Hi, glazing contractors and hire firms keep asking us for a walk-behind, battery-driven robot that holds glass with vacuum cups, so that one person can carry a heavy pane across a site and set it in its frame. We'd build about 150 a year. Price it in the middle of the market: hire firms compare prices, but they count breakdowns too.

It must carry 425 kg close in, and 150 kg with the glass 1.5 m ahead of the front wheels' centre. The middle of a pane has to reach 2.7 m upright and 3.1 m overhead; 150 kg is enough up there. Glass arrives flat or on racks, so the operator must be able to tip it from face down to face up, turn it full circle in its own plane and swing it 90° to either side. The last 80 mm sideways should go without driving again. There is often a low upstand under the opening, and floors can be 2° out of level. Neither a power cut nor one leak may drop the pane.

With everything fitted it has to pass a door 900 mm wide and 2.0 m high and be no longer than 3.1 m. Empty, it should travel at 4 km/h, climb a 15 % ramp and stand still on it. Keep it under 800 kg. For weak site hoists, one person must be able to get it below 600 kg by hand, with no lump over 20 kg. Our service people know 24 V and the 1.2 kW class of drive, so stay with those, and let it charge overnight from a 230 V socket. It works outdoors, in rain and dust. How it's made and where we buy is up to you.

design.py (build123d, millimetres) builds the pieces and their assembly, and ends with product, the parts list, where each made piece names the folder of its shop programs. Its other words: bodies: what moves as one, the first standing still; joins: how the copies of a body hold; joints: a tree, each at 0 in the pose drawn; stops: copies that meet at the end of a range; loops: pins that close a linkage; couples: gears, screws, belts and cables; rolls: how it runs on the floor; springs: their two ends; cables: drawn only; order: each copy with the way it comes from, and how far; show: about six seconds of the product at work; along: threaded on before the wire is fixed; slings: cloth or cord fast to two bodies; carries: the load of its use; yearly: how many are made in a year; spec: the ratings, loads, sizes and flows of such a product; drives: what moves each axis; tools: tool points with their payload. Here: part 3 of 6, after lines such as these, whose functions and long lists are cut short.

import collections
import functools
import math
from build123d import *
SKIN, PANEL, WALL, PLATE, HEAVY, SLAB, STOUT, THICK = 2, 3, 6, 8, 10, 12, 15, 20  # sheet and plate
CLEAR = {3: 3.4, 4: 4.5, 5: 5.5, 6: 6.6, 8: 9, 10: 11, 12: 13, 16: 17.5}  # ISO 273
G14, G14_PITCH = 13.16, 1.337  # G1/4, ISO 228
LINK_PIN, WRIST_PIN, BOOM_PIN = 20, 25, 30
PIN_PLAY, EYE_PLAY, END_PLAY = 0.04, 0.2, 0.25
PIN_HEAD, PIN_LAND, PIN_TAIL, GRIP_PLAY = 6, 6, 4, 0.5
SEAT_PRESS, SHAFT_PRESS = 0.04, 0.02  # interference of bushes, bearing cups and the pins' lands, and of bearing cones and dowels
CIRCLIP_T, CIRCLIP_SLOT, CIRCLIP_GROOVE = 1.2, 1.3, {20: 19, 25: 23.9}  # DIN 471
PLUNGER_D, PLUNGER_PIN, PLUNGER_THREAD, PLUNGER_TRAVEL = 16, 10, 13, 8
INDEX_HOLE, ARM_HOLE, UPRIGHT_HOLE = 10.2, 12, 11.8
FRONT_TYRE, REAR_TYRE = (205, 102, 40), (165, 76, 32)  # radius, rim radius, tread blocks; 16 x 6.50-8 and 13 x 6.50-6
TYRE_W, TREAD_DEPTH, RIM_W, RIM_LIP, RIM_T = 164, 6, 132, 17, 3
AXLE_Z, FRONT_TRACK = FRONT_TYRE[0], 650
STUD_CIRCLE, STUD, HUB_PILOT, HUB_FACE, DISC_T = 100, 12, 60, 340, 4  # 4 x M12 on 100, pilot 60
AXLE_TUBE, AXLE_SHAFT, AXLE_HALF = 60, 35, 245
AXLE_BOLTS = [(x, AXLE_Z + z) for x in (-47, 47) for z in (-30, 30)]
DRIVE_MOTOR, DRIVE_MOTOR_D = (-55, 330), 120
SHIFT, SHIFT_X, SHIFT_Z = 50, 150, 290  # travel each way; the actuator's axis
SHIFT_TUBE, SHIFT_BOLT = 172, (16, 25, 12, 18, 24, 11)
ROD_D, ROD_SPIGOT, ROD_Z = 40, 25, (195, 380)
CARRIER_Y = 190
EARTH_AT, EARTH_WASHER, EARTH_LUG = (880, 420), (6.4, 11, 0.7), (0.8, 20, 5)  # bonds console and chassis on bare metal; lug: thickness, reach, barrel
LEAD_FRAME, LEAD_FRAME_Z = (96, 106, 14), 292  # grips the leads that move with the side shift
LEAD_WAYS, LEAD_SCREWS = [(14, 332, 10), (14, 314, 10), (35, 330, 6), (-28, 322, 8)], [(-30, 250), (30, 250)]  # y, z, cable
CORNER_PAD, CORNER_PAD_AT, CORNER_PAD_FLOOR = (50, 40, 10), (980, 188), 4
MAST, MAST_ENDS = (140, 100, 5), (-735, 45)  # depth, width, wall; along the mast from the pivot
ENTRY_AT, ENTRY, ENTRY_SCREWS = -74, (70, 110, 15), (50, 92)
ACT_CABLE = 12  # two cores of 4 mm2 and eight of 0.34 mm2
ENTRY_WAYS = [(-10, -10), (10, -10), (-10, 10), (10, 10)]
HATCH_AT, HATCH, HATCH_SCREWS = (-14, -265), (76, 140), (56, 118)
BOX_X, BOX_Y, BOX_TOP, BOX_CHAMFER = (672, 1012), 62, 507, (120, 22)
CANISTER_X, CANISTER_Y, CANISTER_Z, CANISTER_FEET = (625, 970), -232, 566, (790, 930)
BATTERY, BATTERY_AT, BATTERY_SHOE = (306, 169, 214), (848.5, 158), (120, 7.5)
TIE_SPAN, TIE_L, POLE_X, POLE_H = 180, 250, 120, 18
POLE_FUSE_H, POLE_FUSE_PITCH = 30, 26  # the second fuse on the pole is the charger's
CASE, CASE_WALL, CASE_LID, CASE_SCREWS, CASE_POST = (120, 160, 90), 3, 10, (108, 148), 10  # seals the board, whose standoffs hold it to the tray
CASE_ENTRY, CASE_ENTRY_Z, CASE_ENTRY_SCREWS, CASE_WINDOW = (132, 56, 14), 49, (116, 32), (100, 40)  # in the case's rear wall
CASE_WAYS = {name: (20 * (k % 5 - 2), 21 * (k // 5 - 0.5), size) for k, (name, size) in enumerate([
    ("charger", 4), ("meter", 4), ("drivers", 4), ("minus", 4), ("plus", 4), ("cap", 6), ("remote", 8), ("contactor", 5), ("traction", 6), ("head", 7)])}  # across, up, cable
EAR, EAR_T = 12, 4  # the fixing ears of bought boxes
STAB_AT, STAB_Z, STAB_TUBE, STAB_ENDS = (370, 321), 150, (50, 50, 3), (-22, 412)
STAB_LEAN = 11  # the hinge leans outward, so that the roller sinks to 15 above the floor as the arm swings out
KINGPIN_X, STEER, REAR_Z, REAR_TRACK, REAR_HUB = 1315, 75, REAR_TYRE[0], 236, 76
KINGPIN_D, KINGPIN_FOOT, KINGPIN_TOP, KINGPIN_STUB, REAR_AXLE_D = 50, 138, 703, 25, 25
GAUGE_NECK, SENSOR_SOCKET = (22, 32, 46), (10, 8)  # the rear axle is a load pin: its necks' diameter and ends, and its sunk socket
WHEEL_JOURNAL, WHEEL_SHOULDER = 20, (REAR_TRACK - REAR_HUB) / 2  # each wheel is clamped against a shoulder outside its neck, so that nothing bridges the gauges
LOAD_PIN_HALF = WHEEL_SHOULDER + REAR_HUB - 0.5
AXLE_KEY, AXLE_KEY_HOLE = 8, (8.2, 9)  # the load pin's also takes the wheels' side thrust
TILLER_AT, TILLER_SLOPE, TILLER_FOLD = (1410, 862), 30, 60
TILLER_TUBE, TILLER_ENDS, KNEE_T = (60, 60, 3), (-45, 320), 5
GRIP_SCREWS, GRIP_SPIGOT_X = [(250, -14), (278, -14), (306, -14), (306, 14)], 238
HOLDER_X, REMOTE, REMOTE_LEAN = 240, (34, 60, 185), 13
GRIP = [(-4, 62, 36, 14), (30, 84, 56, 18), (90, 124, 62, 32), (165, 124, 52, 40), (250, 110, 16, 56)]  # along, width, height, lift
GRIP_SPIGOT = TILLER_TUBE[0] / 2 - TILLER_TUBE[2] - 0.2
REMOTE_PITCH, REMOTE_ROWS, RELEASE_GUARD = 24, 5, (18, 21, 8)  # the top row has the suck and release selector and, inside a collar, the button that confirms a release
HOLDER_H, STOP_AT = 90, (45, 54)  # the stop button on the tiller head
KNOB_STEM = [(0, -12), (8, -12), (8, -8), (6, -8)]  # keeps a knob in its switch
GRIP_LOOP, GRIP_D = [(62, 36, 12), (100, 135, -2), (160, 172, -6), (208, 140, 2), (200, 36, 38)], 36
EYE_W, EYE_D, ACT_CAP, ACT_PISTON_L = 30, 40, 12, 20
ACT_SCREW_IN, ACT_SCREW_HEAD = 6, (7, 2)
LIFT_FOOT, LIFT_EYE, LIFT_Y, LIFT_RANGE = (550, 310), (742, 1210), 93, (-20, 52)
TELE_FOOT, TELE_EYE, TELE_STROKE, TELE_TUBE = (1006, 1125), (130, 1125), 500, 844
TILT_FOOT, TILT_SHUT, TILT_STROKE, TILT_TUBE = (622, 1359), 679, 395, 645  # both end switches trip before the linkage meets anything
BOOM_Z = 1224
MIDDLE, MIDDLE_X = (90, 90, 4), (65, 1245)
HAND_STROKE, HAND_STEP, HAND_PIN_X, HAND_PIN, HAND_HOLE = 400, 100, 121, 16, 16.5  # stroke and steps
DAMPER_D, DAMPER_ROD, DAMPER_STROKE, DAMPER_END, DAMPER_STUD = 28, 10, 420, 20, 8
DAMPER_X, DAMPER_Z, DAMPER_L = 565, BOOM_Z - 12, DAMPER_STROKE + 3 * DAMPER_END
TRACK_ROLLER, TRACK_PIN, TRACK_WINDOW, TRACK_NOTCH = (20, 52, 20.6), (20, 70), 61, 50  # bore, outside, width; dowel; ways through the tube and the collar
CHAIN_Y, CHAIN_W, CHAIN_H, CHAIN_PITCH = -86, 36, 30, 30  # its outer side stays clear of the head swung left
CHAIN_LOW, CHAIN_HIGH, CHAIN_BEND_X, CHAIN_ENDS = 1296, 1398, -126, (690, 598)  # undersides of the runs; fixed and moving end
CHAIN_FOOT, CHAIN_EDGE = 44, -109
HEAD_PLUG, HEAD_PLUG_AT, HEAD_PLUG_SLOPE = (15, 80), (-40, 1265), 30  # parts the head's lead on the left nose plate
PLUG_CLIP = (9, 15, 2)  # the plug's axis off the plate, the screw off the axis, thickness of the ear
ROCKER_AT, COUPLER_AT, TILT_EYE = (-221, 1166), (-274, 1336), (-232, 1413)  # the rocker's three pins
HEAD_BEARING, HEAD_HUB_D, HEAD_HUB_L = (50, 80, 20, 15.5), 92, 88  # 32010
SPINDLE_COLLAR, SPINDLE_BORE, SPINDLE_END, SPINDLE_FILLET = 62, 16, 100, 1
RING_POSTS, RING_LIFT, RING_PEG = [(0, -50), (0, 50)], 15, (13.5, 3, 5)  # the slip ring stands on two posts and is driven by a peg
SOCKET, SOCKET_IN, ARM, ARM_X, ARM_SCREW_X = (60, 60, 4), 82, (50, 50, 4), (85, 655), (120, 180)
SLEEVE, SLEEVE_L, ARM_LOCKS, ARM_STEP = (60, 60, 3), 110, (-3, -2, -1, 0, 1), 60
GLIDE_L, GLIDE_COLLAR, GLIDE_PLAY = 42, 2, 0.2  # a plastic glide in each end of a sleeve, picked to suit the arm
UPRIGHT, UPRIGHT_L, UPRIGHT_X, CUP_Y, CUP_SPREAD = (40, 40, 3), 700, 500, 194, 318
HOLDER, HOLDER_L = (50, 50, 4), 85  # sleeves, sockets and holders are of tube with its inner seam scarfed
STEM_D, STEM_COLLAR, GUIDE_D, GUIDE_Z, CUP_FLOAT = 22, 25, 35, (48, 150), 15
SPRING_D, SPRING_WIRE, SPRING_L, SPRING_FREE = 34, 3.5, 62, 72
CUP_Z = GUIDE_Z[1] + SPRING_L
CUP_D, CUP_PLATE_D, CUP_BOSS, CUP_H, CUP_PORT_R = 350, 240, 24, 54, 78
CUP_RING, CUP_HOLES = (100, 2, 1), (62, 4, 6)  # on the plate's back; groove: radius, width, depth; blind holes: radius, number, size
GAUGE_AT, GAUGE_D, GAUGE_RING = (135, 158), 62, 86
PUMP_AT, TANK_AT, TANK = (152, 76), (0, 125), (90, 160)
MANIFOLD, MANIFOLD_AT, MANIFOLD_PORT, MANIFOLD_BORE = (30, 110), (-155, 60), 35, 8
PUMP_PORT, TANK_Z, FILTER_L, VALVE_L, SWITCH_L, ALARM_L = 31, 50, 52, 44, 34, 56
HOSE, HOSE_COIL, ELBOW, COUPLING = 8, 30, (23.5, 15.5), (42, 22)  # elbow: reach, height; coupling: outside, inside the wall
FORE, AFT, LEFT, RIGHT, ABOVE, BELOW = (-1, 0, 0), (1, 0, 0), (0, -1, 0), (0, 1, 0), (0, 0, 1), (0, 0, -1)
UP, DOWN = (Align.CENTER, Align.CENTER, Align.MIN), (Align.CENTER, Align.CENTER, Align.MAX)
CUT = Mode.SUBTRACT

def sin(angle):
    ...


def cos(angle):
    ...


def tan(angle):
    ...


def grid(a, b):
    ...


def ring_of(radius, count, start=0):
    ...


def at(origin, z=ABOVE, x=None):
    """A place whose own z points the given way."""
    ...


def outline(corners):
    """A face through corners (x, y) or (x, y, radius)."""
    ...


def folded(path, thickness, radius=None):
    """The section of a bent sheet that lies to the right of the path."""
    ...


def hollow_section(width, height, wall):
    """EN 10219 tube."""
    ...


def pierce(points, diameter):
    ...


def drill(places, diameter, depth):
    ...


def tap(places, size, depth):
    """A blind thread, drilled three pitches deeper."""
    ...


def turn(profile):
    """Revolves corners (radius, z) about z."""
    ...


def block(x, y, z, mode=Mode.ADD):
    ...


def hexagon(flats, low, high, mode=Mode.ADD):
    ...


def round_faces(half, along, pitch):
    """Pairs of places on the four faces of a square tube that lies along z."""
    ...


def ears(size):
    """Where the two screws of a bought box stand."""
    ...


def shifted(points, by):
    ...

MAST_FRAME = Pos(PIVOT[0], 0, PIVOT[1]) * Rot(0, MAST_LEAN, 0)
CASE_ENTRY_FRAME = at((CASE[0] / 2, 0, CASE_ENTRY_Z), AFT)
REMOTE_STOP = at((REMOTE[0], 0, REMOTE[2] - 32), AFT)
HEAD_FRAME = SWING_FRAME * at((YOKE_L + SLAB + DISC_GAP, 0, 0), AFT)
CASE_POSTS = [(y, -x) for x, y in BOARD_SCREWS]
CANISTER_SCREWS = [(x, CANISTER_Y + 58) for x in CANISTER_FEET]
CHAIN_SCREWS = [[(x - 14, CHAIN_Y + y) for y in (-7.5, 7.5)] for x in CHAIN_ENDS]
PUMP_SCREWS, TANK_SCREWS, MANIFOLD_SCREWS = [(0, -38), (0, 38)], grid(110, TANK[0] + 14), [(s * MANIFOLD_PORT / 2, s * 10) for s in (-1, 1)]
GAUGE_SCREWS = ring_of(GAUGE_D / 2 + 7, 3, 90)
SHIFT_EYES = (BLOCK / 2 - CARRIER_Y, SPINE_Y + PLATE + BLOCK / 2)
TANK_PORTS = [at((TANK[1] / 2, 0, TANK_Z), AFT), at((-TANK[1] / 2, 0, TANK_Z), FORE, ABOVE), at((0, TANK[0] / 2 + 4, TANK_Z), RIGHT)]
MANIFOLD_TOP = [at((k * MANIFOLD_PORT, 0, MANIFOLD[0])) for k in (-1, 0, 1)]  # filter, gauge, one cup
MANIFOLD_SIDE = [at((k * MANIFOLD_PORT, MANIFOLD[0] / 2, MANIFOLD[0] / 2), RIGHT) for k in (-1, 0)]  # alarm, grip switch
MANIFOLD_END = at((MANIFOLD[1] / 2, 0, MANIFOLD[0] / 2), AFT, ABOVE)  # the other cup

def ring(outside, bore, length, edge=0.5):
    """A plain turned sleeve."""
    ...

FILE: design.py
def make_side_arm():
    with BuildPart() as arm:
        extrude(hollow_section(*ARM), amount=ARM_X[1] - ARM_X[0])
        drill([at((ARM[0] / 2, 0, x - ARM_X[0]), AFT) for x in ARM_SCREW_X], CLEAR[8], ARM[2])
        drill([at((0, ARM[1] / 2, UPRIGHT_X + k * ARM_STEP - ARM_X[0]), RIGHT) for k in ARM_LOCKS], ARM_HOLE, ARM[1])
    return arm.part


def make_arm_sleeve():
    with BuildPart() as sleeve:
        extrude(hollow_section(*SLEEVE), amount=SLEEVE_L / 2, both=True)
        drill([at((0, SLEEVE[1] / 2, 0), RIGHT)], PLUNGER_D, SLEEVE[2])
    return sleeve.part


def make_plunger_boss():
    return ring(28, PLUNGER_D, PLUNGER_THREAD - SLEEVE[2])


def make_upright():
    with BuildPart() as upright:
        extrude(hollow_section(*UPRIGHT), amount=UPRIGHT_L / 2, both=True)
        drill([at((0, UPRIGHT[1] / 2, s * y), RIGHT) for s in (-1, 1) for y in (CUP_Y, CUP_SPREAD)], UPRIGHT_HOLE, UPRIGHT[1])
    return upright.part


def make_cup_holder():
    with BuildPart() as holder:
        extrude(hollow_section(*HOLDER), amount=HOLDER_L / 2, both=True)
        drill([at((0, HOLDER[1] / 2, 0), RIGHT)], INDEX_HOLE, HOLDER[1])
        drill([at((-HOLDER[0] / 2, 0, 0), FORE)], CLEAR[8], HOLDER[2])
    return holder.part


def make_stem_guide():
    return ring(GUIDE_D, STEM_D, GUIDE_Z[1] - GUIDE_Z[0])


def make_cup_stem():
    r, collar = STEM_D / 2 - 0.05, STEM_COLLAR / 2
    back, stop = GUIDE_Z[0] - CUP_Z, GUIDE_Z[1] + CUP_FLOAT - CUP_Z
    with BuildPart() as stem:
        turn([(0, back - 12), (9, back - 12), (10, back - 11), (10, back - 2.5), (8.8, back - 2.5), (8.8, back), (r, back), (r, stop), (collar, stop), (collar, 0),
              (6.5, 0), (6.5, 4), (8, 4), (8, 18.5), (6.5, 20), (0, 20)])
    return stem.part


def make_cup_spring():
    with BuildPart() as spring:
        Cylinder(SPRING_D / 2, SPRING_L, align=UP)
        Hole(SPRING_D / 2 - SPRING_WIRE)
    return spring.part


def make_manifold():
    side, length = MANIFOLD
    ports, end = MANIFOLD_TOP + MANIFOLD_SIDE, MANIFOLD_END
    with BuildPart() as manifold:
        Box(length, side, side, align=UP)
        drill([end], MANIFOLD_BORE, length / 2 + MANIFOLD_PORT + 5)
        drill(ports, MANIFOLD_BORE, side / 2)
        drill([*ports, end], G14, 8)
        drill([*ports, end], 11.8, 10.5)
        drill([(x, y, side) for x, y in MANIFOLD_SCREWS], CLEAR[4], side)
    return manifold.part


# ================================================================ standard parts
KEY = {3: 2.5, 4: 3, 5: 4, 6: 5, 8: 6, 10: 8, 12: 10, 16: 14}
CAP_HEAD = {3: 5.5, 4: 7, 5: 8.5, 6: 10, 8: 13, 10: 16, 12: 18, 16: 24}  # ISO 4762
BUTTON_HEAD = {4: (7.6, 2.2), 5: (9.5, 2.75), 6: (10.5, 3.3), 8: (14, 4.4)}  # ISO 7380
HEX_HEAD = {8: (13, 5.3), 10: (16, 6.4), 12: (18, 7.5)}  # ISO 4017
NUT = {5: (8, 4.7, 1.5), 6: (10, 5.2, 1.8), 8: (13, 6.8, 2.4), 10: (16, 8.4, 3), 12: (18, 10.8, 3.6), 16: (24, 14.8, 4.8), 20: (30, 10, 0)}  # flats, height, insert's collar


def shank(size, length, top=0):
    turn([(0, -length), (size / 2 - 0.6, -length), (size / 2, 0.6 - length), (size / 2, top), (0, top)])


def chamfered_hexagon(flats, height):
    with BuildPart() as head:
        hexagon(flats, 0, height)
        with BuildSketch(Plane.XZ):
            add(outline([(0, 0), (flats / 2, 0), (0.6 * flats, 0.08 * flats), (0.6 * flats, height - 0.08 * flats), (flats / 2, height), (0, height)]))
        revolve(axis=Axis.Z, mode=Mode.INTERSECT)
    return head.part


@functools.cache
def cap_screw(size, length):
    r = CAP_HEAD[size] / 2
    with BuildPart() as screw:
        shank(size, length)
        turn([(0, 0), (r, 0), (r, 0.9 * size), (r - 0.1 * size, size), (0, size)])
        hexagon(KEY[size], 0.45 * size, size, CUT)
    return screw.part


@functools.cache
def button_screw(size, length):
    across, height = BUTTON_HEAD[size]
    with BuildPart() as screw:
        shank(size, length)
        turn([(0, 0), (across / 2, 0), (across / 2, 0.2 * height), (0.33 * across, height, 0.7 * height), (0, height)])
        hexagon(KEY[size - 1 if size < 8 else 6], 0.4 * height, height, CUT)
    return screw.part


@functools.cache
def sunk_screw(size, length):
    with BuildPart() as screw:
        shank(size, length, -0.62 * size)
        turn([(0, -0.62 * size), (size / 2, -0.62 * size), (1.12 * size, 0), (0, 0)])
        hexagon(KEY[size - 1 if size < 8 else size - 2], -0.44 * size, 0, CUT)
    return screw.part


@functools.cache
def hex_bolt(size, length):
    with BuildPart() as bolt:
        shank(size, length)
        add(chamfered_hexagon(*HEX_HEAD[size]))
    return bolt.part


def threaded_rod(size, length):
    with BuildPart() as rod:
        shank(size, length)
    return rod.part


def shoulder_screw(size, length, thread, reach, head, height):
    with BuildPart() as screw:
        shank(thread, reach)
        turn([(0, 0), (size / 2 - 0.5, 0), (size / 2 - 0.02, 0.5), (size / 2 - 0.02, length), (head / 2, length), (head / 2, length + height - 1), (head / 2 - 1, length + height), (0, length + height)])
        hexagon(size / 2, length + 0.4 * height, length + height, CUT)
    return screw.part


@functools.cache
def nut(size, locking=False):
    flats, height, collar = NUT[size]
    with BuildPart() as part:
        add(chamfered_hexagon(flats, height))
        if locking:
            turn([(0, height), (0.47 * flats, height), (0.4 * flats, height + collar), (0, height + collar)])
        drill([(0, 0, height + collar)], size, height + collar)
    return part.part


FASTENERS = {  # screws without a lock nut, the plungers and the cups' stems are set with medium thread locker
    "Rod bolt": "ISO4017 M12x25", "Block bolt": "ISO4017 M8x25", "Axle bolt": "ISO4017 M10x20", "Stabiliser bolt": "ISO4017 M10x30", "Rear wheel bolt": "ISO4017 M10x20",
    "Post bolt": "ISO4017 M10x75", "Knee bolt": "ISO4017 M12x100", "Flag bolt": "ISO4017 M8x16", "Holder screw": "ISO4762 M8x16",
    "Ballast screw": "ISO10642 M12x35", "Hub screw": "ISO4762 M8x25", "Earth screw": "ISO4762 M6x12", "Axle key screw": f"ISO4762 M{AXLE_KEY}x20", "Arm screw": "ISO4762 M8x25", "Controller screw": "ISO4762 M5x10", "Pump screw": "ISO4762 M5x10",
    "Tray screw": "ISO4762 M4x12", "Unit screw": "ISO4762 M4x10", "Inclinometer screw": "ISO4762 M4x8", "Ring screw": "ISO4762 M4x10", "Manifold screw": "ISO4762 M4x35", "Board screw": "ISO4762 M3x6",
    "Hood screw": "ISO7380 M6x12", "Cover screw": "ISO7380 M6x10", "Console fixing": "ISO7380 M6x10", "Grip screw": "ISO7380 M6x16", "Pad screw": "ISO7380 M6x12",
    "Tail screw": "ISO7380 M6x10", "Anchor screw": "ISO7380 M5x8", "Lid screw": "ISO7380 M5x12", "Canister screw": "ISO7380 M5x12", "Console screw": "ISO7380 M5x8",
    "Hatch screw": "ISO7380 M5x8", "Entry screw": "ISO7380 M5x20", "Lead frame screw": "ISO7380 M5x20", "Chain screw": "ISO7380 M5x12", "Head lid screw": "ISO7380 M5x10",
    "Gauge screw": "ISO7380 M4x8", "Clip screw": "ISO7380 M4x8", "Tail pad screw": "ISO10642 M4x10", "Crank key screw": "ISO4762 M6x20", "Tie rod": f"ROD M6x{TIE_L}",
    "Lip screw": "ISO7380 M5x10", "Case screw": "ISO4762 M4x20", "Case entry screw": "ISO7380 M5x25", "Damper screw": "ISO10642 M6x16", "Guide screw": "ISO7380 M5x8", "Shelf screw": "ISO7380 M5x10",
    "Kick screw": "ISO7380 M6x10", "Corner screw": "ISO7380 M6x12",
    "Wheel nut": "ISO4032 M12", "Weld nut": "ISO4032 M5", "Holder nut": "ISO4032 M8", "Hub nut": "ISO7040 M16", "Stabiliser nut": "ISO7040 M10", "Post nut": "ISO7040 M10",
    "Knee nut": "ISO7040 M12", "Tie nut": "ISO7040 M6", "Chain nut": "ISO7040 M5", "Case entry nut": "ISO7040 M5", "Damper nut": f"ISO7040 M{DAMPER_STUD}",
}


def fastener(kind):
    standard, size = FASTENERS[kind].split(" M")
    screws = {"ISO4017": hex_bolt, "ISO4762": cap_screw, "ISO7380": button_screw, "ISO10642": sunk_screw, "ROD": threaded_rod}
    return screws[standard](*map(int, size.split("x"))) if standard in screws else nut(int(size.split("x")[0]), standard == "ISO7040")


def panel_nut(size, flats, height):
    with BuildPart() as part:
        hexagon(flats, 0, height)
        Hole(size / 2)
    return part.part


def shaft_nut(size, outside, height):
    """DIN 981."""
    with BuildPart() as part:
        turn([(size / 2, 0), (outside / 2 - 3, 0), (outside / 2, 1.5), (outside / 2, height), (size / 2, height)])
        with PolarLocations(outside / 2, 4):
            Box(5, 6, height, align=UP, mode=CUT)
    return part.part


def washer(bore, outside, thickness):
    with BuildPart() as part:
        Cylinder(outside / 2, thickness, align=UP)
        Hole(bore / 2)
    return part.part


def make_earth_lug():
    thickness, reach, barrel = EARTH_LUG
    with BuildPart() as lug:
        add(washer(*EARTH_WASHER[:2], thickness))
        block((-barrel / 2, barrel / 2), (EARTH_WASHER[0] / 2 + 1, reach / 2 + 2), (0, thickness))
        with Locations(at((0, reach, barrel / 2), RIGHT)):
            Cylinder(barrel / 2, reach / 2, align=DOWN)
    return lug.part


def dowel(size, length):
    with BuildPart() as pin:
        Cylinder((size + SHAFT_PRESS) / 2, length, align=UP)
        chamfer(pin.edges().filter_by(GeomType.CIRCLE), size / 10)
    return pin.part


def standoff(size, length, stud, flats):
    with BuildPart() as post:
        shank(size, stud)
        hexagon(flats, 0, length)
        drill([(0, 0, length)], size, 2 * size + 1)
    return post.part


def circlip(size):
    """DIN 471."""
    inner, wide = CIRCLIP_GROOVE[size] / 2, 0.125 * size
    with BuildPart() as clip:
        with BuildSketch():
            with Locations((0, 0.2 * wide)):
                Circle(inner + 0.8 * wide)
            with Locations((0, -inner - 1)):
                RectangleRounded(11.6, 5.6, 1)
            Circle(inner, mode=CUT)
            Rectangle(3.6, size, align=(Align.CENTER, Align.MAX), mode=CUT)
            pierce([(-3.8, -inner - 1.6), (3.8, -inner - 1.6)], 2)
        extrude(amount=CIRCLIP_T)
    return clip.part


def flanged_bush(bore, outside, length, flange):
    wall, r = (outside - bore) / 2, (outside + SEAT_PRESS) / 2
    with BuildPart() as bush:
        turn([(bore / 2, wall - length), (r - 0.2, wall - length), (r, wall - length + 0.6), (r, 0), (flange / 2, 0), (flange / 2, wall), (bore / 2, wall, wall / 2)])
    return bush.part


def bearing_cup(bore, outside, width, cup):
    race = outside / 2 - 0.2 * (outside - bore)
    with BuildPart() as part:
        turn([(race, 0), (outside / 2, 0, 1), (outside / 2, cup), (race + cup * tan(15), cup)])
    return part.part


def bearing_cone(bore, outside, width, cup):
    """The inner ring with its rollers and cage."""
    race, rib = outside / 2 - 0.2 * (outside - bore) - 0.04, bore / 2 + 0.2 * (outside - bore)
    with BuildPart() as part:
        turn([(bore / 2, 0), (bore / 2 + 2.5, 0), (bore / 2 + 2.5, 1.5), (race + 1.5 * tan(15), 1.5), (race + (cup + 1) * tan(15), cup + 1), (rib, cup + 1), (rib, width), (bore / 2, width, 1)])
    return part.part

def make_track_roller():
    _, outside, width = TRACK_ROLLER
    with BuildPart() as roller:
        Cylinder(outside / 2, width)
        chamfer(roller.edges().filter_by(GeomType.CIRCLE), 1)
        Hole(15.05)
        Cylinder(20.05, 12.1, mode=CUT)  # room of the two rows of balls
    return roller.part


def make_track_roller_ring():
    bore, _, width = TRACK_ROLLER
    with BuildPart() as race:
        Cylinder(15, width)
        Cylinder(20, 12)
        Hole(bore / 2)
    return race.part


def make_damper_case():
    """Lies along z from the seat of its stud."""
    r, guide, bore = DAMPER_D / 2, DAMPER_ROD / 2 + 0.05, DAMPER_D / 2 - 1.5
    with BuildPart() as case:
        shank(DAMPER_STUD, 12)
        turn([(0, 0), (r, 0, 3), (r, DAMPER_L, 2), (guide, DAMPER_L), (guide, DAMPER_L - DAMPER_END), (bore, DAMPER_L - DAMPER_END), (bore, DAMPER_END), (0, DAMPER_END)])
    return case.part


def make_damper_rod():
    """Lies along z from the seat of its stud; the hand stage uses the middle of its stroke."""
    r, piston, tip = DAMPER_ROD / 2, DAMPER_D / 2 - 1.6, MIDDLE_X[1] - DAMPER_X - DAMPER_END - (DAMPER_STROKE - HAND_STROKE) / 2
    with BuildPart() as rod:
        shank(DAMPER_STUD, 20)
        hexagon(13, 0, 6)
        turn([(0, 6), (r, 6), (r, tip - DAMPER_END), (piston, tip - DAMPER_END), (piston, tip), (0, tip)])
    return rod.part


def make_sleeve_glide():
    inside = SLEEVE[0] - 2 * SLEEVE[2] + 2 * SEAT_PRESS
    with BuildPart() as glide:
        with BuildSketch():
            RectangleRounded(SLEEVE[0], SLEEVE[1], 2 * SLEEVE[2])
        extrude(amount=GLIDE_COLLAR)
        with BuildSketch():
            RectangleRounded(inside, inside, SLEEVE[2] + SEAT_PRESS)
        extrude(amount=-GLIDE_L)
        with BuildSketch():
            RectangleRounded(ARM[0] + GLIDE_PLAY, ARM[1] + GLIDE_PLAY, ARM[2])
        extrude(amount=GLIDE_L, both=True, mode=CUT)
    return glide.part


def make_plunger_body():
    pin = PLUNGER_PIN / 2 + 0.03
    with BuildPart() as body:
        shank(PLUNGER_D, PLUNGER_THREAD)
        hexagon(19, 0, 8)
        Hole(pin)
        drill([(0, 0, PLUNGER_TRAVEL - 3)], PLUNGER_PIN + 3, PLUNGER_TRAVEL + 3)  # the spring's room
    return body.part


def make_plunger_knob():
    pin, tip = PLUNGER_PIN / 2, -PLUNGER_THREAD - PLUNGER_TRAVEL
    with BuildPart() as knob:
        turn([(0, tip), (pin - 0.8, tip), (pin, tip + 0.8), (pin, -6), (pin + 1.2, -6), (pin + 1.2, -3), (pin, -3), (pin, 8.3), (9.6, 8.3), (8.5, 19, 8), (16.5, 27, 2.5), (11, 37, 10), (0, 37)])
    return knob.part


def detent_pin(size, grip, hole):
    ball = (hole - size) / 2 + 0.04  # the sprung ball stands a tenth of the pin's size out, and takes 30 N or more to pull; it is drawn pressed in as by the hole
    r, shoulder, tip = size / 2, 0.7 * size, -grip - 0.94 * size
    with BuildPart() as pin:
        turn([(0, tip), (0.7 * r, tip), (r, tip + 0.3 * r), (r, 0), (shoulder, 0), (shoulder, r / 2), (0, r / 2)])
        block((-0.45 * r, 0.45 * r), (-0.85 * r, 0.85 * r), (r / 2, size))
        drill([at((r, 0, 0.75 * size), AFT)], size / 4, size)
        with Locations((r + ball - size / 5, 0, -grip - size / 5)):
            Sphere(size / 5)
    return pin.part


def pull_ring(size):
    with BuildPart() as loop:
        with Locations((0, -1.15 * size, 0.75 * size)):
            Torus(1.15 * size, 0.085 * size)
    return loop.part


def tube_plug(width, height, wall):
    with BuildPart() as plug:
        with BuildSketch():
            RectangleRounded(width, height, 2 * wall)
        extrude(amount=4)
        fillet(plug.faces().sort_by(Axis.Z)[-1].edges(), 1.6)
        extrude(hollow_section(width - 2 * wall - 2, height - 2 * wall - 2, wall / 2), amount=-15)
        with BuildSketch(*[Plane.XY.offset(-z) for z in (5, 10, 15)]):  # ribs, drawn as bent over in the tube
            add(hollow_section(width - 2 * wall + 2 * SEAT_PRESS, height - 2 * wall + 2 * SEAT_PRESS, wall / 2 + 0.2))
        extrude(amount=1.5)
    return plug.part


def make_corner_pad():
    with BuildPart() as pad:
        Box(*CORNER_PAD, align=UP)
        fillet(pad.edges() - pad.faces().sort_by(Axis.Z)[0].edges(), 3)
        with Locations((0, 0, CORNER_PAD[2])):
            CounterBoreHole(CLEAR[6] / 2, 6.5, CORNER_PAD[2] - CORNER_PAD_FLOOR)
    return pad.part


def make_hole_plug():
    with BuildPart() as plug:
        turn([(6.8, -7), (7.5, -7), (8.4, -PANEL - 0.4), (7.9, -PANEL), (7.9, 0), (10, 0), (9, 1.5, 1), (0, 1.5), (0, 0), (6.8, 0)])
        with PolarLocations(0, 2, 0, 180):
            Box(18, 2, 7, align=DOWN, mode=CUT)
    return plug.part


def grommet(way, hole, wall):
    bore, groove, lip = way / 2 + 0.2, hole / 2, hole / 2 + 3
    with BuildPart() as guard:
        turn([(bore, -wall - 3), (groove - 0.5, -wall - 3), (groove + 0.8, -wall), (groove, -wall), (groove, 0), (lip, 0), (lip, 3, 2), (bore, 3)])
    return guard.part


def make_hose_fitting():
    with BuildPart() as fitting:
        shank(G14, 7)
        hexagon(16, 0, 5.5)
        turn([(0, 5.5), (6.9, 5.5), (6.9, 18.5), (5, 18.5), (5, 19.6), (6, 19.6), (6, 21), (0, 21)])
        Hole(3)
        drill([(0, 0, 21)], HOSE + 0.2, 18)
    return fitting.part


def make_hose_elbow():
    with BuildPart() as elbow:
        shank(G14, 7)
        hexagon(16, 0, 5.5)
        turn([(0, 5.5), (7.5, 5.5), (7.5, 23.5, 5), (0, 23.5)])
        with Locations(at((0, 0, ELBOW[1]), AFT)):
            Cylinder(7, ELBOW[0], align=UP)
        drill([(0, 0, ELBOW[1] + 2)], 5.6, 26)
        drill([at((ELBOW[0], 0, ELBOW[1]), AFT)], HOSE + 0.2, 18)
        drill([at((ELBOW[0], 0, ELBOW[1]), AFT)], 5, ELBOW[0])
    return elbow.part


def panel_part(size, reach, head, bore=0):
    """A threaded barrel behind the panel; head: its corners (radius, z) in front."""
    with BuildPart() as part:
        shank(size, reach)
        turn([(0, 0), *head, (0, head[-1][1])])
        if bore:
            Hole(bore / 2)
    return part.part


# ================================================================ wheels and transaxle: wheels lie about z, which points outward
def tyre(radius, seat, blocks):
    half, bead, rows = TYRE_W / 2, RIM_W / 2, 6
    crown = [(radius - 8, half - 4, 12), (radius, half / 3, 200)]
    wall = [(seat, bead), (seat + RIM_LIP + 1, bead), (seat + RIM_LIP + 6, half - 7, 6), ((radius + seat) / 2 + 8, half + 1, 50), *crown]
    wide = (TYRE_W - 14) / rows
    with BuildPart() as part:
        turn(wall + [(r, -z, *rest) for r, z, *rest in wall[::-1]])
        with BuildSketch(Plane.XZ):  # grooves between the rows of blocks
            for row in range(1, rows):
                z = (row - rows / 2) * wide
                with Locations((radius - TREAD_DEPTH - max(0, abs(z) - wide) * 0.15, z)):
                    Rectangle(20, 5, align=(Align.MIN, Align.CENTER))
        revolve(axis=Axis.Z, mode=CUT)
        gaps = []
        for row in range(rows):
            z = (row + 0.5 - rows / 2) * wide
            out = max(0, abs(z) - 1.5 * wide)
            floor = radius - TREAD_DEPTH + 0.5 - 0.35 * out
            gaps += [Rot(0, 0, 360 * (k + row % 2 / 2) / blocks) * Pos(floor, 0, z + math.copysign(out / 5, z)) * Rot(math.copysign(14, z), 0, 0) * Pos(10, 0, 0) for k in range(blocks)]
        with Locations(*gaps):
            Box(20, 8, wide + 2, mode=CUT)
    return part.part


def rim(seat, web):
    """A pressed drop-centre rim, closed by its disc at z = web."""
    bead, lip, well = RIM_W / 2, seat + RIM_LIP, seat - 16
    half = [(well + RIM_T, bead - 34), (seat, bead - 26), (seat, bead), (lip, bead), (lip, bead + 7, 2), (lip - 4, bead + 7, 1.5), (lip - 6, bead + RIM_T, 2), (seat - RIM_T, bead + RIM_T, 5),
            (seat - RIM_T, bead - 24, 4), (well, bead - 32, 4)]
    with BuildPart() as part:
        turn(half + [(r, -z, *rest) for r, z, *rest in half[::-1]])
        with Locations((0, 0, web)):
            Cylinder(well + 1, DISC_T, align=UP)
    return part.part


def valve_place(seat):
    return Rot(0, 0, -80) * Pos(seat - RIM_T, 0, RIM_W / 2 - 14)


def make_front_rim():
    web = HUB_FACE - FRONT_TRACK / 2
    with BuildPart() as part:
        add(rim(FRONT_TYRE[1], web))
        drill([(0, 0, web + DISC_T)], HUB_PILOT + 0.3, DISC_T)
        drill([(x, y, web + DISC_T) for x, y in ring_of(STUD_CIRCLE / 2, 4, 45)], CLEAR[STUD], DISC_T)
        drill([valve_place(FRONT_TYRE[1]) * at((-1, 0, 0), FORE)], 8, RIM_T + 1)
    return part.part


def make_rear_rim():
    with BuildPart() as part:
        add(rim(REAR_TYRE[1], 15))
        Cylinder(26, REAR_HUB - 1)
        Hole(15.05)
        Cylinder(20.05, 40.1, mode=CUT)  # room of the sealed ball bearings
        drill([valve_place(REAR_TYRE[1]) * at((-1, 0, 0), FORE)], 8, RIM_T + 1)
    return part.part


def make_rear_wheel_sleeve():
    with BuildPart() as sleeve:
        Cylinder(15, REAR_HUB)
        Cylinder(20, 40)
        Hole(WHEEL_JOURNAL / 2)
        chamfer(sleeve.edges().filter_by(GeomType.CIRCLE).sort_by(SortBy.RADIUS)[:2], 0.6)
    return sleeve.part


def make_valve():
    with BuildPart() as valve:
        with Locations(at((RIM_T - 0.5, 0, 0), FORE)):
            Cylinder(4, 34, align=UP)
        with Locations(at((-3, 0, 0), FORE)):
            Cone(6, 4.2, 14, align=UP)
        with Locations(at((-24, 0, 0), FORE)):
            Cylinder(5, 10, align=UP)
    return valve.part


def make_transaxle_case():
    """x to the rear, y up, z to the left."""
    motor = (DRIVE_MOTOR[0], DRIVE_MOTOR[1] - AXLE_Z)
    with BuildPart() as case:
        Cylinder(AXLE_TUBE / 2, 2 * AXLE_HALF)
        with BuildSketch(Plane.XY.offset(CARRIER_Y - SLAB), Plane.XY.offset(-CARRIER_Y)):
            RectangleRounded(120, 84, 12)
            pierce(shifted(AXLE_BOLTS, (0, -AXLE_Z)), 10)
        extrude(amount=SLAB)
        with BuildSketch(Plane.XY.offset(-140)):  # gears and differential
            SlotCenterPoint((motor[0] / 2, motor[1] / 2), motor, DRIVE_MOTOR_D + 12)
        extrude(amount=80)
        with Locations((*motor, -60)):
            Cylinder(DRIVE_MOTOR_D / 2, 180, align=UP)
            Cylinder(50, 225, align=UP)  # brake
        block((motor[0] + 40, motor[0] + 80), (motor[1] + 10, motor[1] + 50), (-30, 50))  # terminal box
        for s in (-1, 1):
            drill([at((0, 0, s * AXLE_HALF), (0, 0, s))], AXLE_SHAFT + 0.1, 80)
            drill([at((0, 0, s * (AXLE_HALF - 9.95)), (0, 0, s))], AXLE_SHAFT + 14.1, 20.1)
    return case.part


def make_axle_shaft():
    r, end = AXLE_SHAFT / 2, AXLE_HALF
    with BuildPart() as shaft:
        turn([(0, end - 75), (r, end - 75), (r, end - 30), (r + 7, end - 30), (r + 7, end - 10), (r, end - 10), (r, HUB_FACE - 40), (r + 12, HUB_FACE - 10), (65, HUB_FACE - 10), (65, HUB_FACE),
              (HUB_PILOT / 2, HUB_FACE), (HUB_PILOT / 2, HUB_FACE + 14), (8, HUB_FACE + 14), (8, HUB_FACE + 42), (0, HUB_FACE + 42)])
        with Locations(*[(x, y, HUB_FACE) for x, y in ring_of(STUD_CIRCLE / 2, 4, 45)]):
            Cylinder(STUD / 2, 22, align=UP)
    return shaft.part


# ================================================================ screw actuators: z runs from the foot's pin to the rod's, y along the pins
def eye(size, outside, width):
    with Locations(at((0, 0, 0), LEFT)):
        Cylinder(outside / 2, width)
        Cylinder((size + EYE_PLAY) / 2, width, mode=CUT)


def actuator_drive(size, toward, wide=EYE_W):
    """Foot, gear case and motor; toward: the angle at which the motor lies beside the tube."""
    low, high = size.gear
    motor = (size.offset * cos(toward), size.offset * sin(toward))
    with BuildPart() as drive:
        with BuildSketch(Plane.XY.offset(low)):
            SlotCenterPoint((motor[0] / 2, motor[1] / 2), motor, size.motor + 4)
        extrude(amount=high - low)
        fillet(drive.edges().filter_by(Plane.XY), 5)
        with BuildPart(Pos(*motor, high - 1)) as can:
            Cylinder(size.motor / 2, size.motor_top - high + 1, align=UP)
            fillet(can.edges().sort_by(Axis.Z)[-1], 7)
        block((-EYE_D / 2, EYE_D / 2), (-wide / 2, wide / 2), (0, low))
        eye(size.pin, EYE_D + size.pin - LINK_PIN, wide)
    return drive.part


def actuator_tube(size, end, stroke):
    with BuildPart() as tube:
        with BuildSketch(Plane.XY.offset(size.gear[1])) as section:
            Rectangle(*size.tube)
            chamfer(section.vertices(), 5)
        extrude(amount=end - ACT_CAP - size.gear[1])
        drill([(0, 0, end - ACT_CAP)], size.piston + 0.2, stroke + ACT_PISTON_L)
    return tube.part


def actuator_cap(size):
    with BuildPart() as cap:
        with BuildSketch():
            RectangleRounded(size.tube[0] + 2, size.tube[1] + 2, 7)
            pierce([(0, 0)], size.rod + 0.2)
        extrude(amount=-ACT_CAP)
        with BuildSketch(), Locations(*grid(size.tube[0] - 2 * ACT_SCREW_IN, size.tube[1] - 2 * ACT_SCREW_IN)):  # the heads of its four screws
            Circle(ACT_SCREW_HEAD[0] / 2)
            RegularPolygon(KEY[4] / 2, 6, major_radius=False, mode=CUT)
        extrude(amount=ACT_SCREW_HEAD[1])
    return cap.part


def actuator_rod(size, shut, end, stroke, wide=EYE_W):
    """Its eye is the origin."""
    r, foot, neck = size.rod / 2 - 0.05, end - ACT_CAP - stroke - ACT_PISTON_L - shut, -size.pin / 2 - 2
    with BuildPart() as rod:
        turn([(0, foot), (size.piston / 2, foot), (size.piston / 2, foot + ACT_PISTON_L), (r, foot + ACT_PISTON_L), (r, neck), (0, neck)])
        eye(size.pin, EYE_D + size.pin - LINK_PIN, wide)
    return rod.part


def make_shift_actuator_case():
    with BuildPart() as case:
        block((-9.8, 9.8), (-9.8, 9.8), (0, 24))
        eye(SHIFT_BOLT[0], 32, SHIFT_BOLT[1] - 0.4)
        with BuildSketch(Plane.XY.offset(24)):
            SlotCenterPoint((0, 25), (0, 50), 48)
        extrude(amount=40)
        with Locations((0, 0, 64)):
            Cylinder(18, SHIFT_TUBE - 64, align=UP)
        with Locations((0, 50, 64)):
            Cylinder(23, 90, align=UP)
        drill([(0, 0, SHIFT_TUBE)], 18.2, 10)
        drill([(0, 0, SHIFT_TUBE - 10)], 24.2, 2 * SHIFT + 15)
    return case.part


def make_shift_actuator_rod():
    foot = SHIFT_TUBE - 25 - SHIFT - (SHIFT_EYES[1] - SHIFT_EYES[0])
    with BuildPart() as rod:
        turn([(0, foot), (12, foot), (12, foot + 15), (9, foot + 15), (9, -10), (0, -10)])
        eye(SHIFT_BOLT[0], 32, SHIFT_BOLT[1] - 0.4)
    return rod.part


# ================================================================ electric units
def eared_box(size, screw, fins=0):
    """A unit with two fixing ears; its terminals lie on top."""
    length, width, height = size
    with BuildPart() as box:
        with BuildSketch():
            RectangleRounded(length, width, 3)
        extrude(amount=height)
        with BuildSketch():
            RectangleRounded(length + 2 * EAR, min(width, 30), 3)
            pierce(ears(size), CLEAR[screw])
        extrude(amount=EAR_T)
        if fins:
            with Locations((0, 0, height - 5)), GridLocations(0, (width - 10) / fins, 1, fins):
                Box(length - 60, 5, 5, align=UP, mode=CUT)
    return box.part


def make_battery():
    with BuildPart() as battery:
        with BuildSketch():
            RectangleRounded(*BATTERY[:2], 6)
        extrude(amount=BATTERY[2])
        with Locations(*[(x, 0, BATTERY[2]) for x in (-POLE_X, POLE_X)]):
            Cylinder(9, POLE_H, align=UP)
        drill([(x, 0, BATTERY[2] + POLE_H) for x in (-POLE_X, POLE_X)], 8, 14)
    return battery.part


def make_load_sensor():
    """The rear axle: each neck reads the upright shear from one wheel, and is blind to pushes along the floor."""
    r, journal, end, (neck, near, far) = REAR_AXLE_D / 2 - 0.02, WHEEL_JOURNAL / 2 - 0.02, LOAD_PIN_HALF, GAUGE_NECK
    half = [(r, near - 3), (neck / 2, near), (neck / 2, far), (r, far + 3), (r, WHEEL_SHOULDER), (journal, WHEEL_SHOULDER, 0.6), (journal, end - 1), (journal - 1, end), (0, end)]
    with BuildPart() as axle:
        turn([(x, -z, *rest) for x, z, *rest in half[::-1]] + half)
        tap([at((0, 0, end)), at((0, 0, -end), BELOW)], 10, 22)
        drill([at((-r, 0, 0), FORE)], *SENSOR_SOCKET)
        drill([at((r, 0, 0), AFT)], *AXLE_KEY_HOLE)
    return axle.part


def make_pole_fuse():
    with BuildPart() as fuse:
        shank(8, 12)
        block((-10, 10), (0, POLE_FUSE_PITCH), (0, 4))
        with Locations((0, 0, 0), (0, POLE_FUSE_PITCH, 0)):
            Box(20, 20, POLE_FUSE_H - 8, align=UP)
            Cylinder(4, POLE_FUSE_H, align=UP)
    return fuse.part


def make_lead_frame():
    """A split frame whose rubber inserts grip the cables."""
    with BuildPart() as frame:
        with BuildSketch():
            RectangleRounded(*LEAD_FRAME[:2], 6)
            pierce(shifted(LEAD_SCREWS, (0, -LEAD_FRAME_Z)), CLEAR[5])
            for y, z, size in LEAD_WAYS:
                pierce([(y, z - LEAD_FRAME_Z)], size + 0.2)
        extrude(amount=-LEAD_FRAME[2])
    return frame.part


def case_shell(height):
    """A tray with a post in each corner."""
    with BuildPart() as shell:
        with BuildSketch():
            RectangleRounded(*CASE[:2], 2 * CASE_WALL)
        extrude(amount=height)
        with BuildSketch(Plane.XY.offset(CASE_WALL)):
            RectangleRounded(CASE[0] - 2 * CASE_WALL, CASE[1] - 2 * CASE_WALL, CASE_WALL)
            pierce(grid(*CASE_SCREWS), CASE_POST)
        extrude(amount=height, mode=CUT)
    return shell.part


def make_board_case():
    height = CASE[2] - CASE_LID
    with BuildPart() as case:
        add(case_shell(height))
        tap(level(grid(*CASE_SCREWS), height), 4, 12)
        drill(level(CASE_POSTS, CASE_WALL), CLEAR[3], CASE_WALL)
        drill(on(CASE_ENTRY_FRAME, level(grid(*CASE_ENTRY_SCREWS), 0)), CLEAR[5], CASE_WALL)
        with Locations(CASE_ENTRY_FRAME):
            Box(*CASE_WINDOW, CASE_WALL, align=DOWN, mode=CUT)
    return case.part


def make_case_lid():
    with BuildPart() as lid:
        add(case_shell(CASE_LID))
        drill(level(grid(*CASE_SCREWS), CASE_LID), CLEAR[4], CASE_LID)
    return lid.part


def make_case_entry():
    """A split frame whose rubber inserts grip and seal the cables."""
    with BuildPart() as frame:
        with BuildSketch():
            RectangleRounded(*CASE_ENTRY[:2], 6)
            pierce(grid(*CASE_ENTRY_SCREWS), CLEAR[5])
            for across, up, size in CASE_WAYS.values():
                pierce([(across, up)], size + 0.2)
        extrude(amount=CASE_ENTRY[2])
    return frame.part


def make_entry_plate():
    """A split frame whose rubber inserts grip the cables."""
    width, height, depth = ENTRY
    with BuildPart() as plate:
        with BuildSketch():
            RectangleRounded(width, height, 6)
            pierce(grid(*ENTRY_SCREWS), CLEAR[5])
        extrude(amount=depth)
        with Locations(*[(x, y, depth) for x, y in ENTRY_WAYS]):
            Box(18, 18, 5, align=UP)
        drill([(x, y, depth + 5) for x, y in ENTRY_WAYS], ACT_CABLE + 0.2, depth + 5)
    return plate.part


def make_isolator():
    with BuildPart() as switch:
        add(panel_part(25, 40, [(22, 0), (22, 4), (10, 6), (10, 10)]))
        add(make_isolator_knob(), mode=CUT)
    return switch.part


def make_isolator_knob():
    with BuildPart() as knob:
        turn([*KNOB_STEM, (6, 10), (27, 10), (27, 22, 3), (20, 26), (0, 26)])
        with PolarLocations(30, 10):
            Cylinder(6, 30, align=UP, mode=CUT)
    return knob.part


def make_canister():
    """Lies along z from its cap; y is up."""
    length, foot = CANISTER_X[1] - CANISTER_X[0], BOX_TOP + PANEL - CANISTER_Z
    with BuildPart() as canister:
        turn([(0, 0), (44, 0, 8), (55, 30, 20), (55, 118, 3), (50, 120), (50, length, 16), (0, length)])
        with Locations((0, 0, 36)), PolarLocations(55, 12, 15):
            Box(4, 9, 70, align=UP, mode=CUT)
        for x, y in CANISTER_SCREWS:
            z = x - CANISTER_X[0]
            block((-30, y - CANISTER_Y + 9), (foot, foot + EAR_T), (z - 14, z + 14))
            block((-30, 30), (foot, -30), (z - 14, z + 14))
            drill([at((y - CANISTER_Y, foot + EAR_T, z), RIGHT)], CLEAR[5], EAR_T)
    return canister.part


def make_tiller_head():
    """x is level and points to the operator; the spigot follows the tiller."""
    tiller, spigot = Rot(0, -TILLER_SLOPE, 0), GRIP_SPIGOT
    with BuildPart() as head:
        for along, width, height, lift in GRIP:
            with BuildSketch(Plane.YZ.offset(along)), Locations((0, lift)):
                RectangleRounded(width, height, 0.4 * height)
        loft()
        with BuildSketch(Plane(tiller * at((0, 0, 0), AFT))):
            RectangleRounded(TILLER_TUBE[0] + 6, TILLER_TUBE[1] + 6, 9)
        extrude(amount=55)
        split(bisect_by=Plane(tiller * at((0, 0, 0), AFT)))
        with BuildSketch(Plane(tiller * at((0, 0, 0), AFT))):
            RectangleRounded(2 * spigot, 2 * spigot, 5)
        extrude(amount=GRIP_SPIGOT_X - TILLER_ENDS[1])
        drill([tiller * at((x - TILLER_ENDS[1], s * spigot, up), (0, s, 0)) for x, up in GRIP_SCREWS for s in (-1, 1)], 6, 14)
        for s in (-1, 1):
            with BuildLine() as path:
                Spline(*[(x, s * y, z) for x, y, z in GRIP_LOOP])
            with BuildSketch(Plane(path.line @ 0, z_dir=path.line % 0)):
                Circle(GRIP_D / 2)
            sweep(path=path.line)
        with Locations((STOP_AT[0], 0, STOP_AT[1])):
            Cylinder(16, 25, align=DOWN)
        add(make_stop_button().moved(Pos(STOP_AT[0], 0, STOP_AT[1])), mode=CUT)
    return head.part


def make_stop_button():
    with BuildPart() as button:
        turn([*KNOB_STEM, (6, 0), (9, 0), (9, 7), (14, 7), (14, 16, 4), (0, 18)])
    return button.part


def make_remote():
    """Its magnet is on x = 0, its buttons look along x."""
    depth, width, height = REMOTE
    with BuildPart() as remote:
        Box(depth, width, height, align=(Align.MIN, Align.CENTER, Align.MIN))
        fillet(remote.edges(), 7)
        with Locations(*[at((depth, s * REMOTE_PITCH / 2, row * REMOTE_PITCH), AFT) for s in (-1, 1) for row in range(1, REMOTE_ROWS + 1)]):
            Cylinder(8, 3, align=UP)
        with Locations(at((depth, -REMOTE_PITCH / 2, REMOTE_ROWS * REMOTE_PITCH), AFT)):  # the selector's grip
            Box(4, 14, 10, align=UP)
        add(at((depth, REMOTE_PITCH / 2, REMOTE_ROWS * REMOTE_PITCH), AFT) * washer(*RELEASE_GUARD))
        block((-10, 0), (-17, 17), (height - 28, height - 14))  # hanging lug
        add(make_stop_button().moved(REMOTE_STOP), mode=CUT)
    return remote.part


def make_energy_chain():
    """x from the middle of the bend, y up, z across."""
    bend, half = (CHAIN_HIGH - CHAIN_LOW) / 2, CHAIN_H / 2
    low, high = [x - CHAIN_BEND_X for x in CHAIN_ENDS]
    runs = [(-bend, low), (bend, high)]
    links = [Pos(x, y) for y, end in runs for x in range(CHAIN_PITCH // 2, end - CHAIN_FOOT, CHAIN_PITCH)] + [Rot(0, 0, a) * Pos(0, bend) for a in range(18, 180, 36)]

    def band(height):
        with BuildSketch() as face:
            with Locations((low, 0)):
                SlotCenterToCenter(2 * low, 2 * bend + height)
                SlotCenterToCenter(2 * low, 2 * bend - height, mode=CUT)
            with Locations((low, 0)):
                Rectangle(2 * low, 4 * bend, align=(Align.MIN, Align.CENTER), mode=CUT)
            with Locations((high, 0)):
                Rectangle(low, 2 * bend, align=(Align.MIN, Align.MIN), mode=CUT)
        return face.sketch

    with BuildPart() as chain:
        extrude(band(CHAIN_H), amount=CHAIN_W / 2, both=True)
        extrude(band(CHAIN_H - 6), amount=CHAIN_W / 2 - 5, both=True, mode=CUT)
        with Locations(*[link * Pos(CHAIN_PITCH / 2, 0) for link in links]):  # windows between the cross bars
            Box(CHAIN_PITCH / 2, CHAIN_H + 8, CHAIN_W - 10, mode=CUT)
        with Locations(*[link * Pos(CHAIN_PITCH / 2, s * half) * Rot(0, 0, 45) for link in links for s in (-1, 1)]):  # gaps between the links
            Box(7, 7, CHAIN_W, mode=CUT)
        drill([link * at((0, 0, s * CHAIN_W / 2), (0, 0, s)) for link in links for s in (-1, 1)], 10, 1.5)
        for (y, end), screws in zip(runs, CHAIN_SCREWS):  # end brackets
            block((end - 28, end), (y - half + 3, y + half), (5 - CHAIN_W / 2, CHAIN_W / 2 - 5), CUT)
            drill([at((x - CHAIN_BEND_X, y - half + 3, across - CHAIN_Y), RIGHT) for x, across in screws], CLEAR[5], 3)
    return chain.part


def make_slip_ring_case():
    with BuildPart() as case:
        with BuildSketch():
            SlotCenterPoint((0, 0), RING_POSTS[0], 14)
            Circle(18)
            pierce(RING_POSTS, CLEAR[4])
        extrude(amount=3)
        Cylinder(15, 26, align=UP)
        drill([at((0, 0, 0), BELOW)], 12.1, 20)
    return case.part


def make_slip_ring_core():
    seat, r = SPINDLE_END - HEAD_HUB_L - RING_LIFT, SPINDLE_BORE / 2 + SEAT_PRESS
    with BuildPart() as core:
        turn([(0, seat - 10), (r - 0.5, seat - 10), (r, seat - 9), (r, seat), (16, seat), (16, -0.5), (6, -0.5), (6, 19.5), (0, 19.5)])
        with Locations((RING_PEG[0], 0, seat)):
            Cylinder(RING_PEG[1] / 2, RING_PEG[2], align=DOWN)
    return core.part


# ================================================================ vacuum parts
def make_vacuum_pump():
    with BuildPart() as pump:
        with BuildSketch():
            RectangleRounded(50, 88, 5)
            pierce(PUMP_SCREWS, CLEAR[5])
        extrude(amount=EAR_T)
        Cylinder(23, TANK_Z - 16, align=UP)
        block((-27, 27), (-27, 27), (TANK_Z - 16, TANK_Z + 30))
        with Locations(at((-27, 0, TANK_Z), FORE)):
            Cylinder(7, PUMP_PORT - 27, align=UP)
    return pump.part


def make_vacuum_tank():
    """Lies along x; a G1/4 port at each end and one at the side."""
    r, half = TANK[0] / 2, TANK[1] / 2
    with BuildPart() as tank:
        with BuildPart(at((0, 0, TANK_Z), AFT)) as shell:
            Cylinder(r, 2 * half)
            fillet(shell.edges().filter_by(GeomType.CIRCLE), 14)
            Cylinder(r - 3, 2 * half - 18, mode=CUT)
        for x in {x for x, _ in TANK_SCREWS}:
            block((x - 8, x + 8), (-r - 14, r + 14), (0, EAR_T))
            block((x - 8, x + 8), (-15, 15), (0, TANK_Z - r + 2.8))
        with Locations(TANK_PORTS[2]):
            Cylinder(11, 9, align=DOWN)
        drill([(x, y, EAR_T) for x, y in TANK_SCREWS], CLEAR[5], EAR_T)
        drill(TANK_PORTS, G14, 14)
    return tank.part


def make_head_plug():
    """Plug and socket, screwed together, in their clip."""
    (size, length), (lift, reach, ear) = HEAD_PLUG, PLUG_CLIP
    half = [(size / 2 + 0.5, 14), (size / 2, 14), (size / 2, length / 2 - 10), (4.5, length / 2), (0, length / 2)]
    with BuildPart() as body:
        turn([(r, -z) for r, z in half[::-1]] + half)
    with BuildPart() as plug:
        add(at((0, 0, lift), AFT) * body.part)
        block((-5, 5), (-4, reach + 5), (0, ear))
        block((-5, 5), (-4, 4), (0, lift))
        drill([(0, reach, ear)], CLEAR[4], ear)
    return plug.part


def make_release_valve():
    """Without current it joins the tank (its stud) to the cups (its side port); with current it shuts the tank off and vents the cups."""
    with BuildPart() as valve:
        add(screwed_unit(27, VALVE_L, 5))
        with Locations(at((0, 0, ELBOW[1]), AFT)):
            Cylinder(7, ELBOW[0], align=UP)
        drill([at((ELBOW[0], 0, ELBOW[1]), AFT)], HOSE + 0.2, 16)
        drill([at((ELBOW[0], 0, ELBOW[1]), AFT)], 5, ELBOW[0])
    return valve.part


def screwed_unit(across, length, bore=0):
    """A valve, filter or switch on a G1/4 stud."""
    r = across / 2
    with BuildPart() as unit:
        shank(G14, 7)
        hexagon(17, 0, 6)
        turn([(0, 6), (r, 6, 1), (r, length - 8, 2), (6.5, length - 8), (6.5, length), (0, length)])
        if bore:
            Hole(bore / 2)
    return unit.part


def make_gauge_case():
    r = GAUGE_D / 2
    with BuildPart() as case:
        turn([(0, -36), (6.5, -36), (6.5, -24), (r, -24, 3), (r, 0), (GAUGE_RING / 2, 0), (GAUGE_RING / 2, 3), (r + 2, 3), (r + 1, 8), (r - 2, 8), (r - 2, 3), (0, 3)])
        drill([(x, y, 3) for x, y in GAUGE_SCREWS], CLEAR[4], 3)
    return case.part


def make_gauge_dial():
    with BuildPart() as dial:
        with Locations((0, 0, 3)):
            Cylinder(GAUGE_D / 2 - 2, 1, align=UP)
        Hole(1)
        with Locations((0, 0, 4)), PolarLocations(GAUGE_D / 2 - 8, 11, -45, 297):
            Box(7, 1, 0.6, mode=CUT)
    return dial.part


def make_gauge_pointer():
    with BuildPart() as pointer:
        with BuildSketch(Plane.XY.offset(4)):
            Circle(3.5)
            add(outline([(0, -1.5), (22, 0), (0, 1.5)]))
        extrude(amount=1.5)
        with Locations((0, 0, 3)):
            Cylinder(1, 1, align=UP)
    return pointer.part


def make_cup_plate():
    r, face, (ring_r, wide, deep) = CUP_PLATE_D / 2, CUP_BOSS + 10, CUP_RING
    with BuildPart() as plate:
        turn([(0, 0), (25, 0, 2), (27, CUP_BOSS, 6), (ring_r, CUP_BOSS), (ring_r, CUP_BOSS + deep), (ring_r + wide, CUP_BOSS + deep), (ring_r + wide, CUP_BOSS), (r, CUP_BOSS), (r, face), (0, face)])
        drill([at((x, y, CUP_BOSS), BELOW) for x, y in ring_of(*CUP_HOLES[:2], 45)], CUP_HOLES[2], CUP_HOLES[2])
        drill([at((0, 0, 0), BELOW)], 16, 23)
        drill([(CUP_PORT_R, 0, face)], G14, face - CUP_BOSS)
    return plate.part


CUP_LIP = [(CUP_D / 2 - 22, CUP_H - 20), (CUP_D / 2, CUP_H - 8)]  # the seal's back, near its rim


def make_cup_seal():
    r, face = CUP_PLATE_D / 2, CUP_BOSS + 10
    with BuildPart() as seal:
        turn([(r, CUP_BOSS - 2), (r + 14, CUP_BOSS - 2, 6), *CUP_LIP, (CUP_D / 2, CUP_H), (CUP_D / 2 - 6, CUP_H), (r + 14, face + 8, 6), (r + 10, CUP_H - 4), (r + 4, CUP_H - 4), (r - 6, face + 4), (r - 6, face), (r, face)])
    return seal.part


def make_cup_cover():
    """Cloth over the face; its gathered elastic hem closes behind the lip."""
    (hem, back), r, folds = CUP_LIP[0], CUP_D / 2, 44
    path = [(0, CUP_H + 1), (r + 13, CUP_H + 1), (r + 9, back - 4), (hem - 5, back - 4)]
    with BuildPart() as cover:
        with BuildSketch(Plane.XZ):
            add(folded(path, 1, 7))
        revolve(axis=Axis.Z)
        with BuildSketch(Plane.XY.offset(back - 3.5)):
            add(outline([(*ring_of(r + 1 - 9 * (k % 2), 1, 180 * k / folds)[0], 3) for k in range(2 * folds)]))
            Circle(hem + 9, mode=CUT)
        extrude(amount=-9)
    return cover.part


# ================================================================ where the pieces sit, link by link
def side(point, y=0):
    """The place of a plate drawn in the side view; it grows to the left from y."""
    return at((point[0], y, point[1]), LEFT)


def pair(point, inner, thickness):
    return [side(point, -inner), side(point, inner + thickness)]


def outward(points, y, sides=(-1, 1)):
    return [at((x, s * y, z), (0, s, 0)) for s in sides for x, z in points]


def inward(points, y, sides=(-1, 1)):
    return [at((x, s * y, z), (0, -s, 0)) for s in sides for x, z in points]


def level(points, z):
    return [Pos(x, y, z) for x, y in points]


def on(frame, places):
    return [frame * place for place in places]


def lengthwise(x, z=BOOM_Z, y=0):
    return at((x, y, z), AFT)


def wings(x, y, z, thickness):
    """A cross plate on the left and on the right; each grows outward from y."""
    return [at((x + thickness, -y, z), FORE, LEFT), lengthwise(x, z, y)]


def aim(foot, eye, y=0):
    return Pos(foot[0], y, foot[1]) * Rot(0, math.degrees(math.atan2(eye[0] - foot[0], eye[1] - foot[1])), 0)

def under(places, depth):
    """Where the nuts of these screws sit."""
    return [place * Pos(0, 0, -depth) * Rot(180, 0, 0) for place in places]


def clips(pins, grip):
    return under(pins, grip + GRIP_PLAY + (CIRCLIP_SLOT - CIRCLIP_T) / 2)


def halves(frame):
    return [frame, frame * Rot(0, 0, 180)]


def pads(x, half):
    return on(lengthwise(x), round_faces(half, 0, 0)[::2])


def pad_screws(x, half, pad):
    return on(lengthwise(x), round_faces(half, 0, pad[2]))


def stabiliser_frame(s, z=STAB_Z):
    """On the hinge's axis, which leans outward."""
    return Pos(STAB_AT[0], s * STAB_AT[1], STAB_Z) * Rot(-s * STAB_LEAN, 0, 0) * Pos(0, 0, z - STAB_Z)


def in_circuits(*places):
    return [HEAD_FRAME * Rot(0, 0, turned) * place for turned in (0, 180) for place in places]


AXLE, REAR_AXLE, RODS = (0, AXLE_Z), (KINGPIN_X, REAR_Z), [(SHIFT_X, z) for z in ROD_Z]
SHIFT_FRAME = at((SHIFT_X, SHIFT_EYES[0], SHIFT_Z), RIGHT, BELOW)
TELE_FRAME, TILT_FRAME = aim(TELE_FOOT, TELE_EYE) * Rot(0, 0, 180), aim(TILT_FOOT, TILT_EYE)
LIFT_FRAMES = {s: aim(LIFT_FOOT, LIFT_EYE, s * LIFT_Y) * Rot(0, 0, 90 + 90 * s) for s in (-1, 1)}
LIFT_L, TELE_L, TILT_L = math.dist(LIFT_FOOT, LIFT_EYE), math.dist(TELE_FOOT, TELE_EYE), math.dist(TILT_FOOT, TILT_EYE)
HATCH_FRAME = MAST_FRAME * at((HATCH_AT[0], -MAST[1] / 2, HATCH_AT[1]), LEFT)
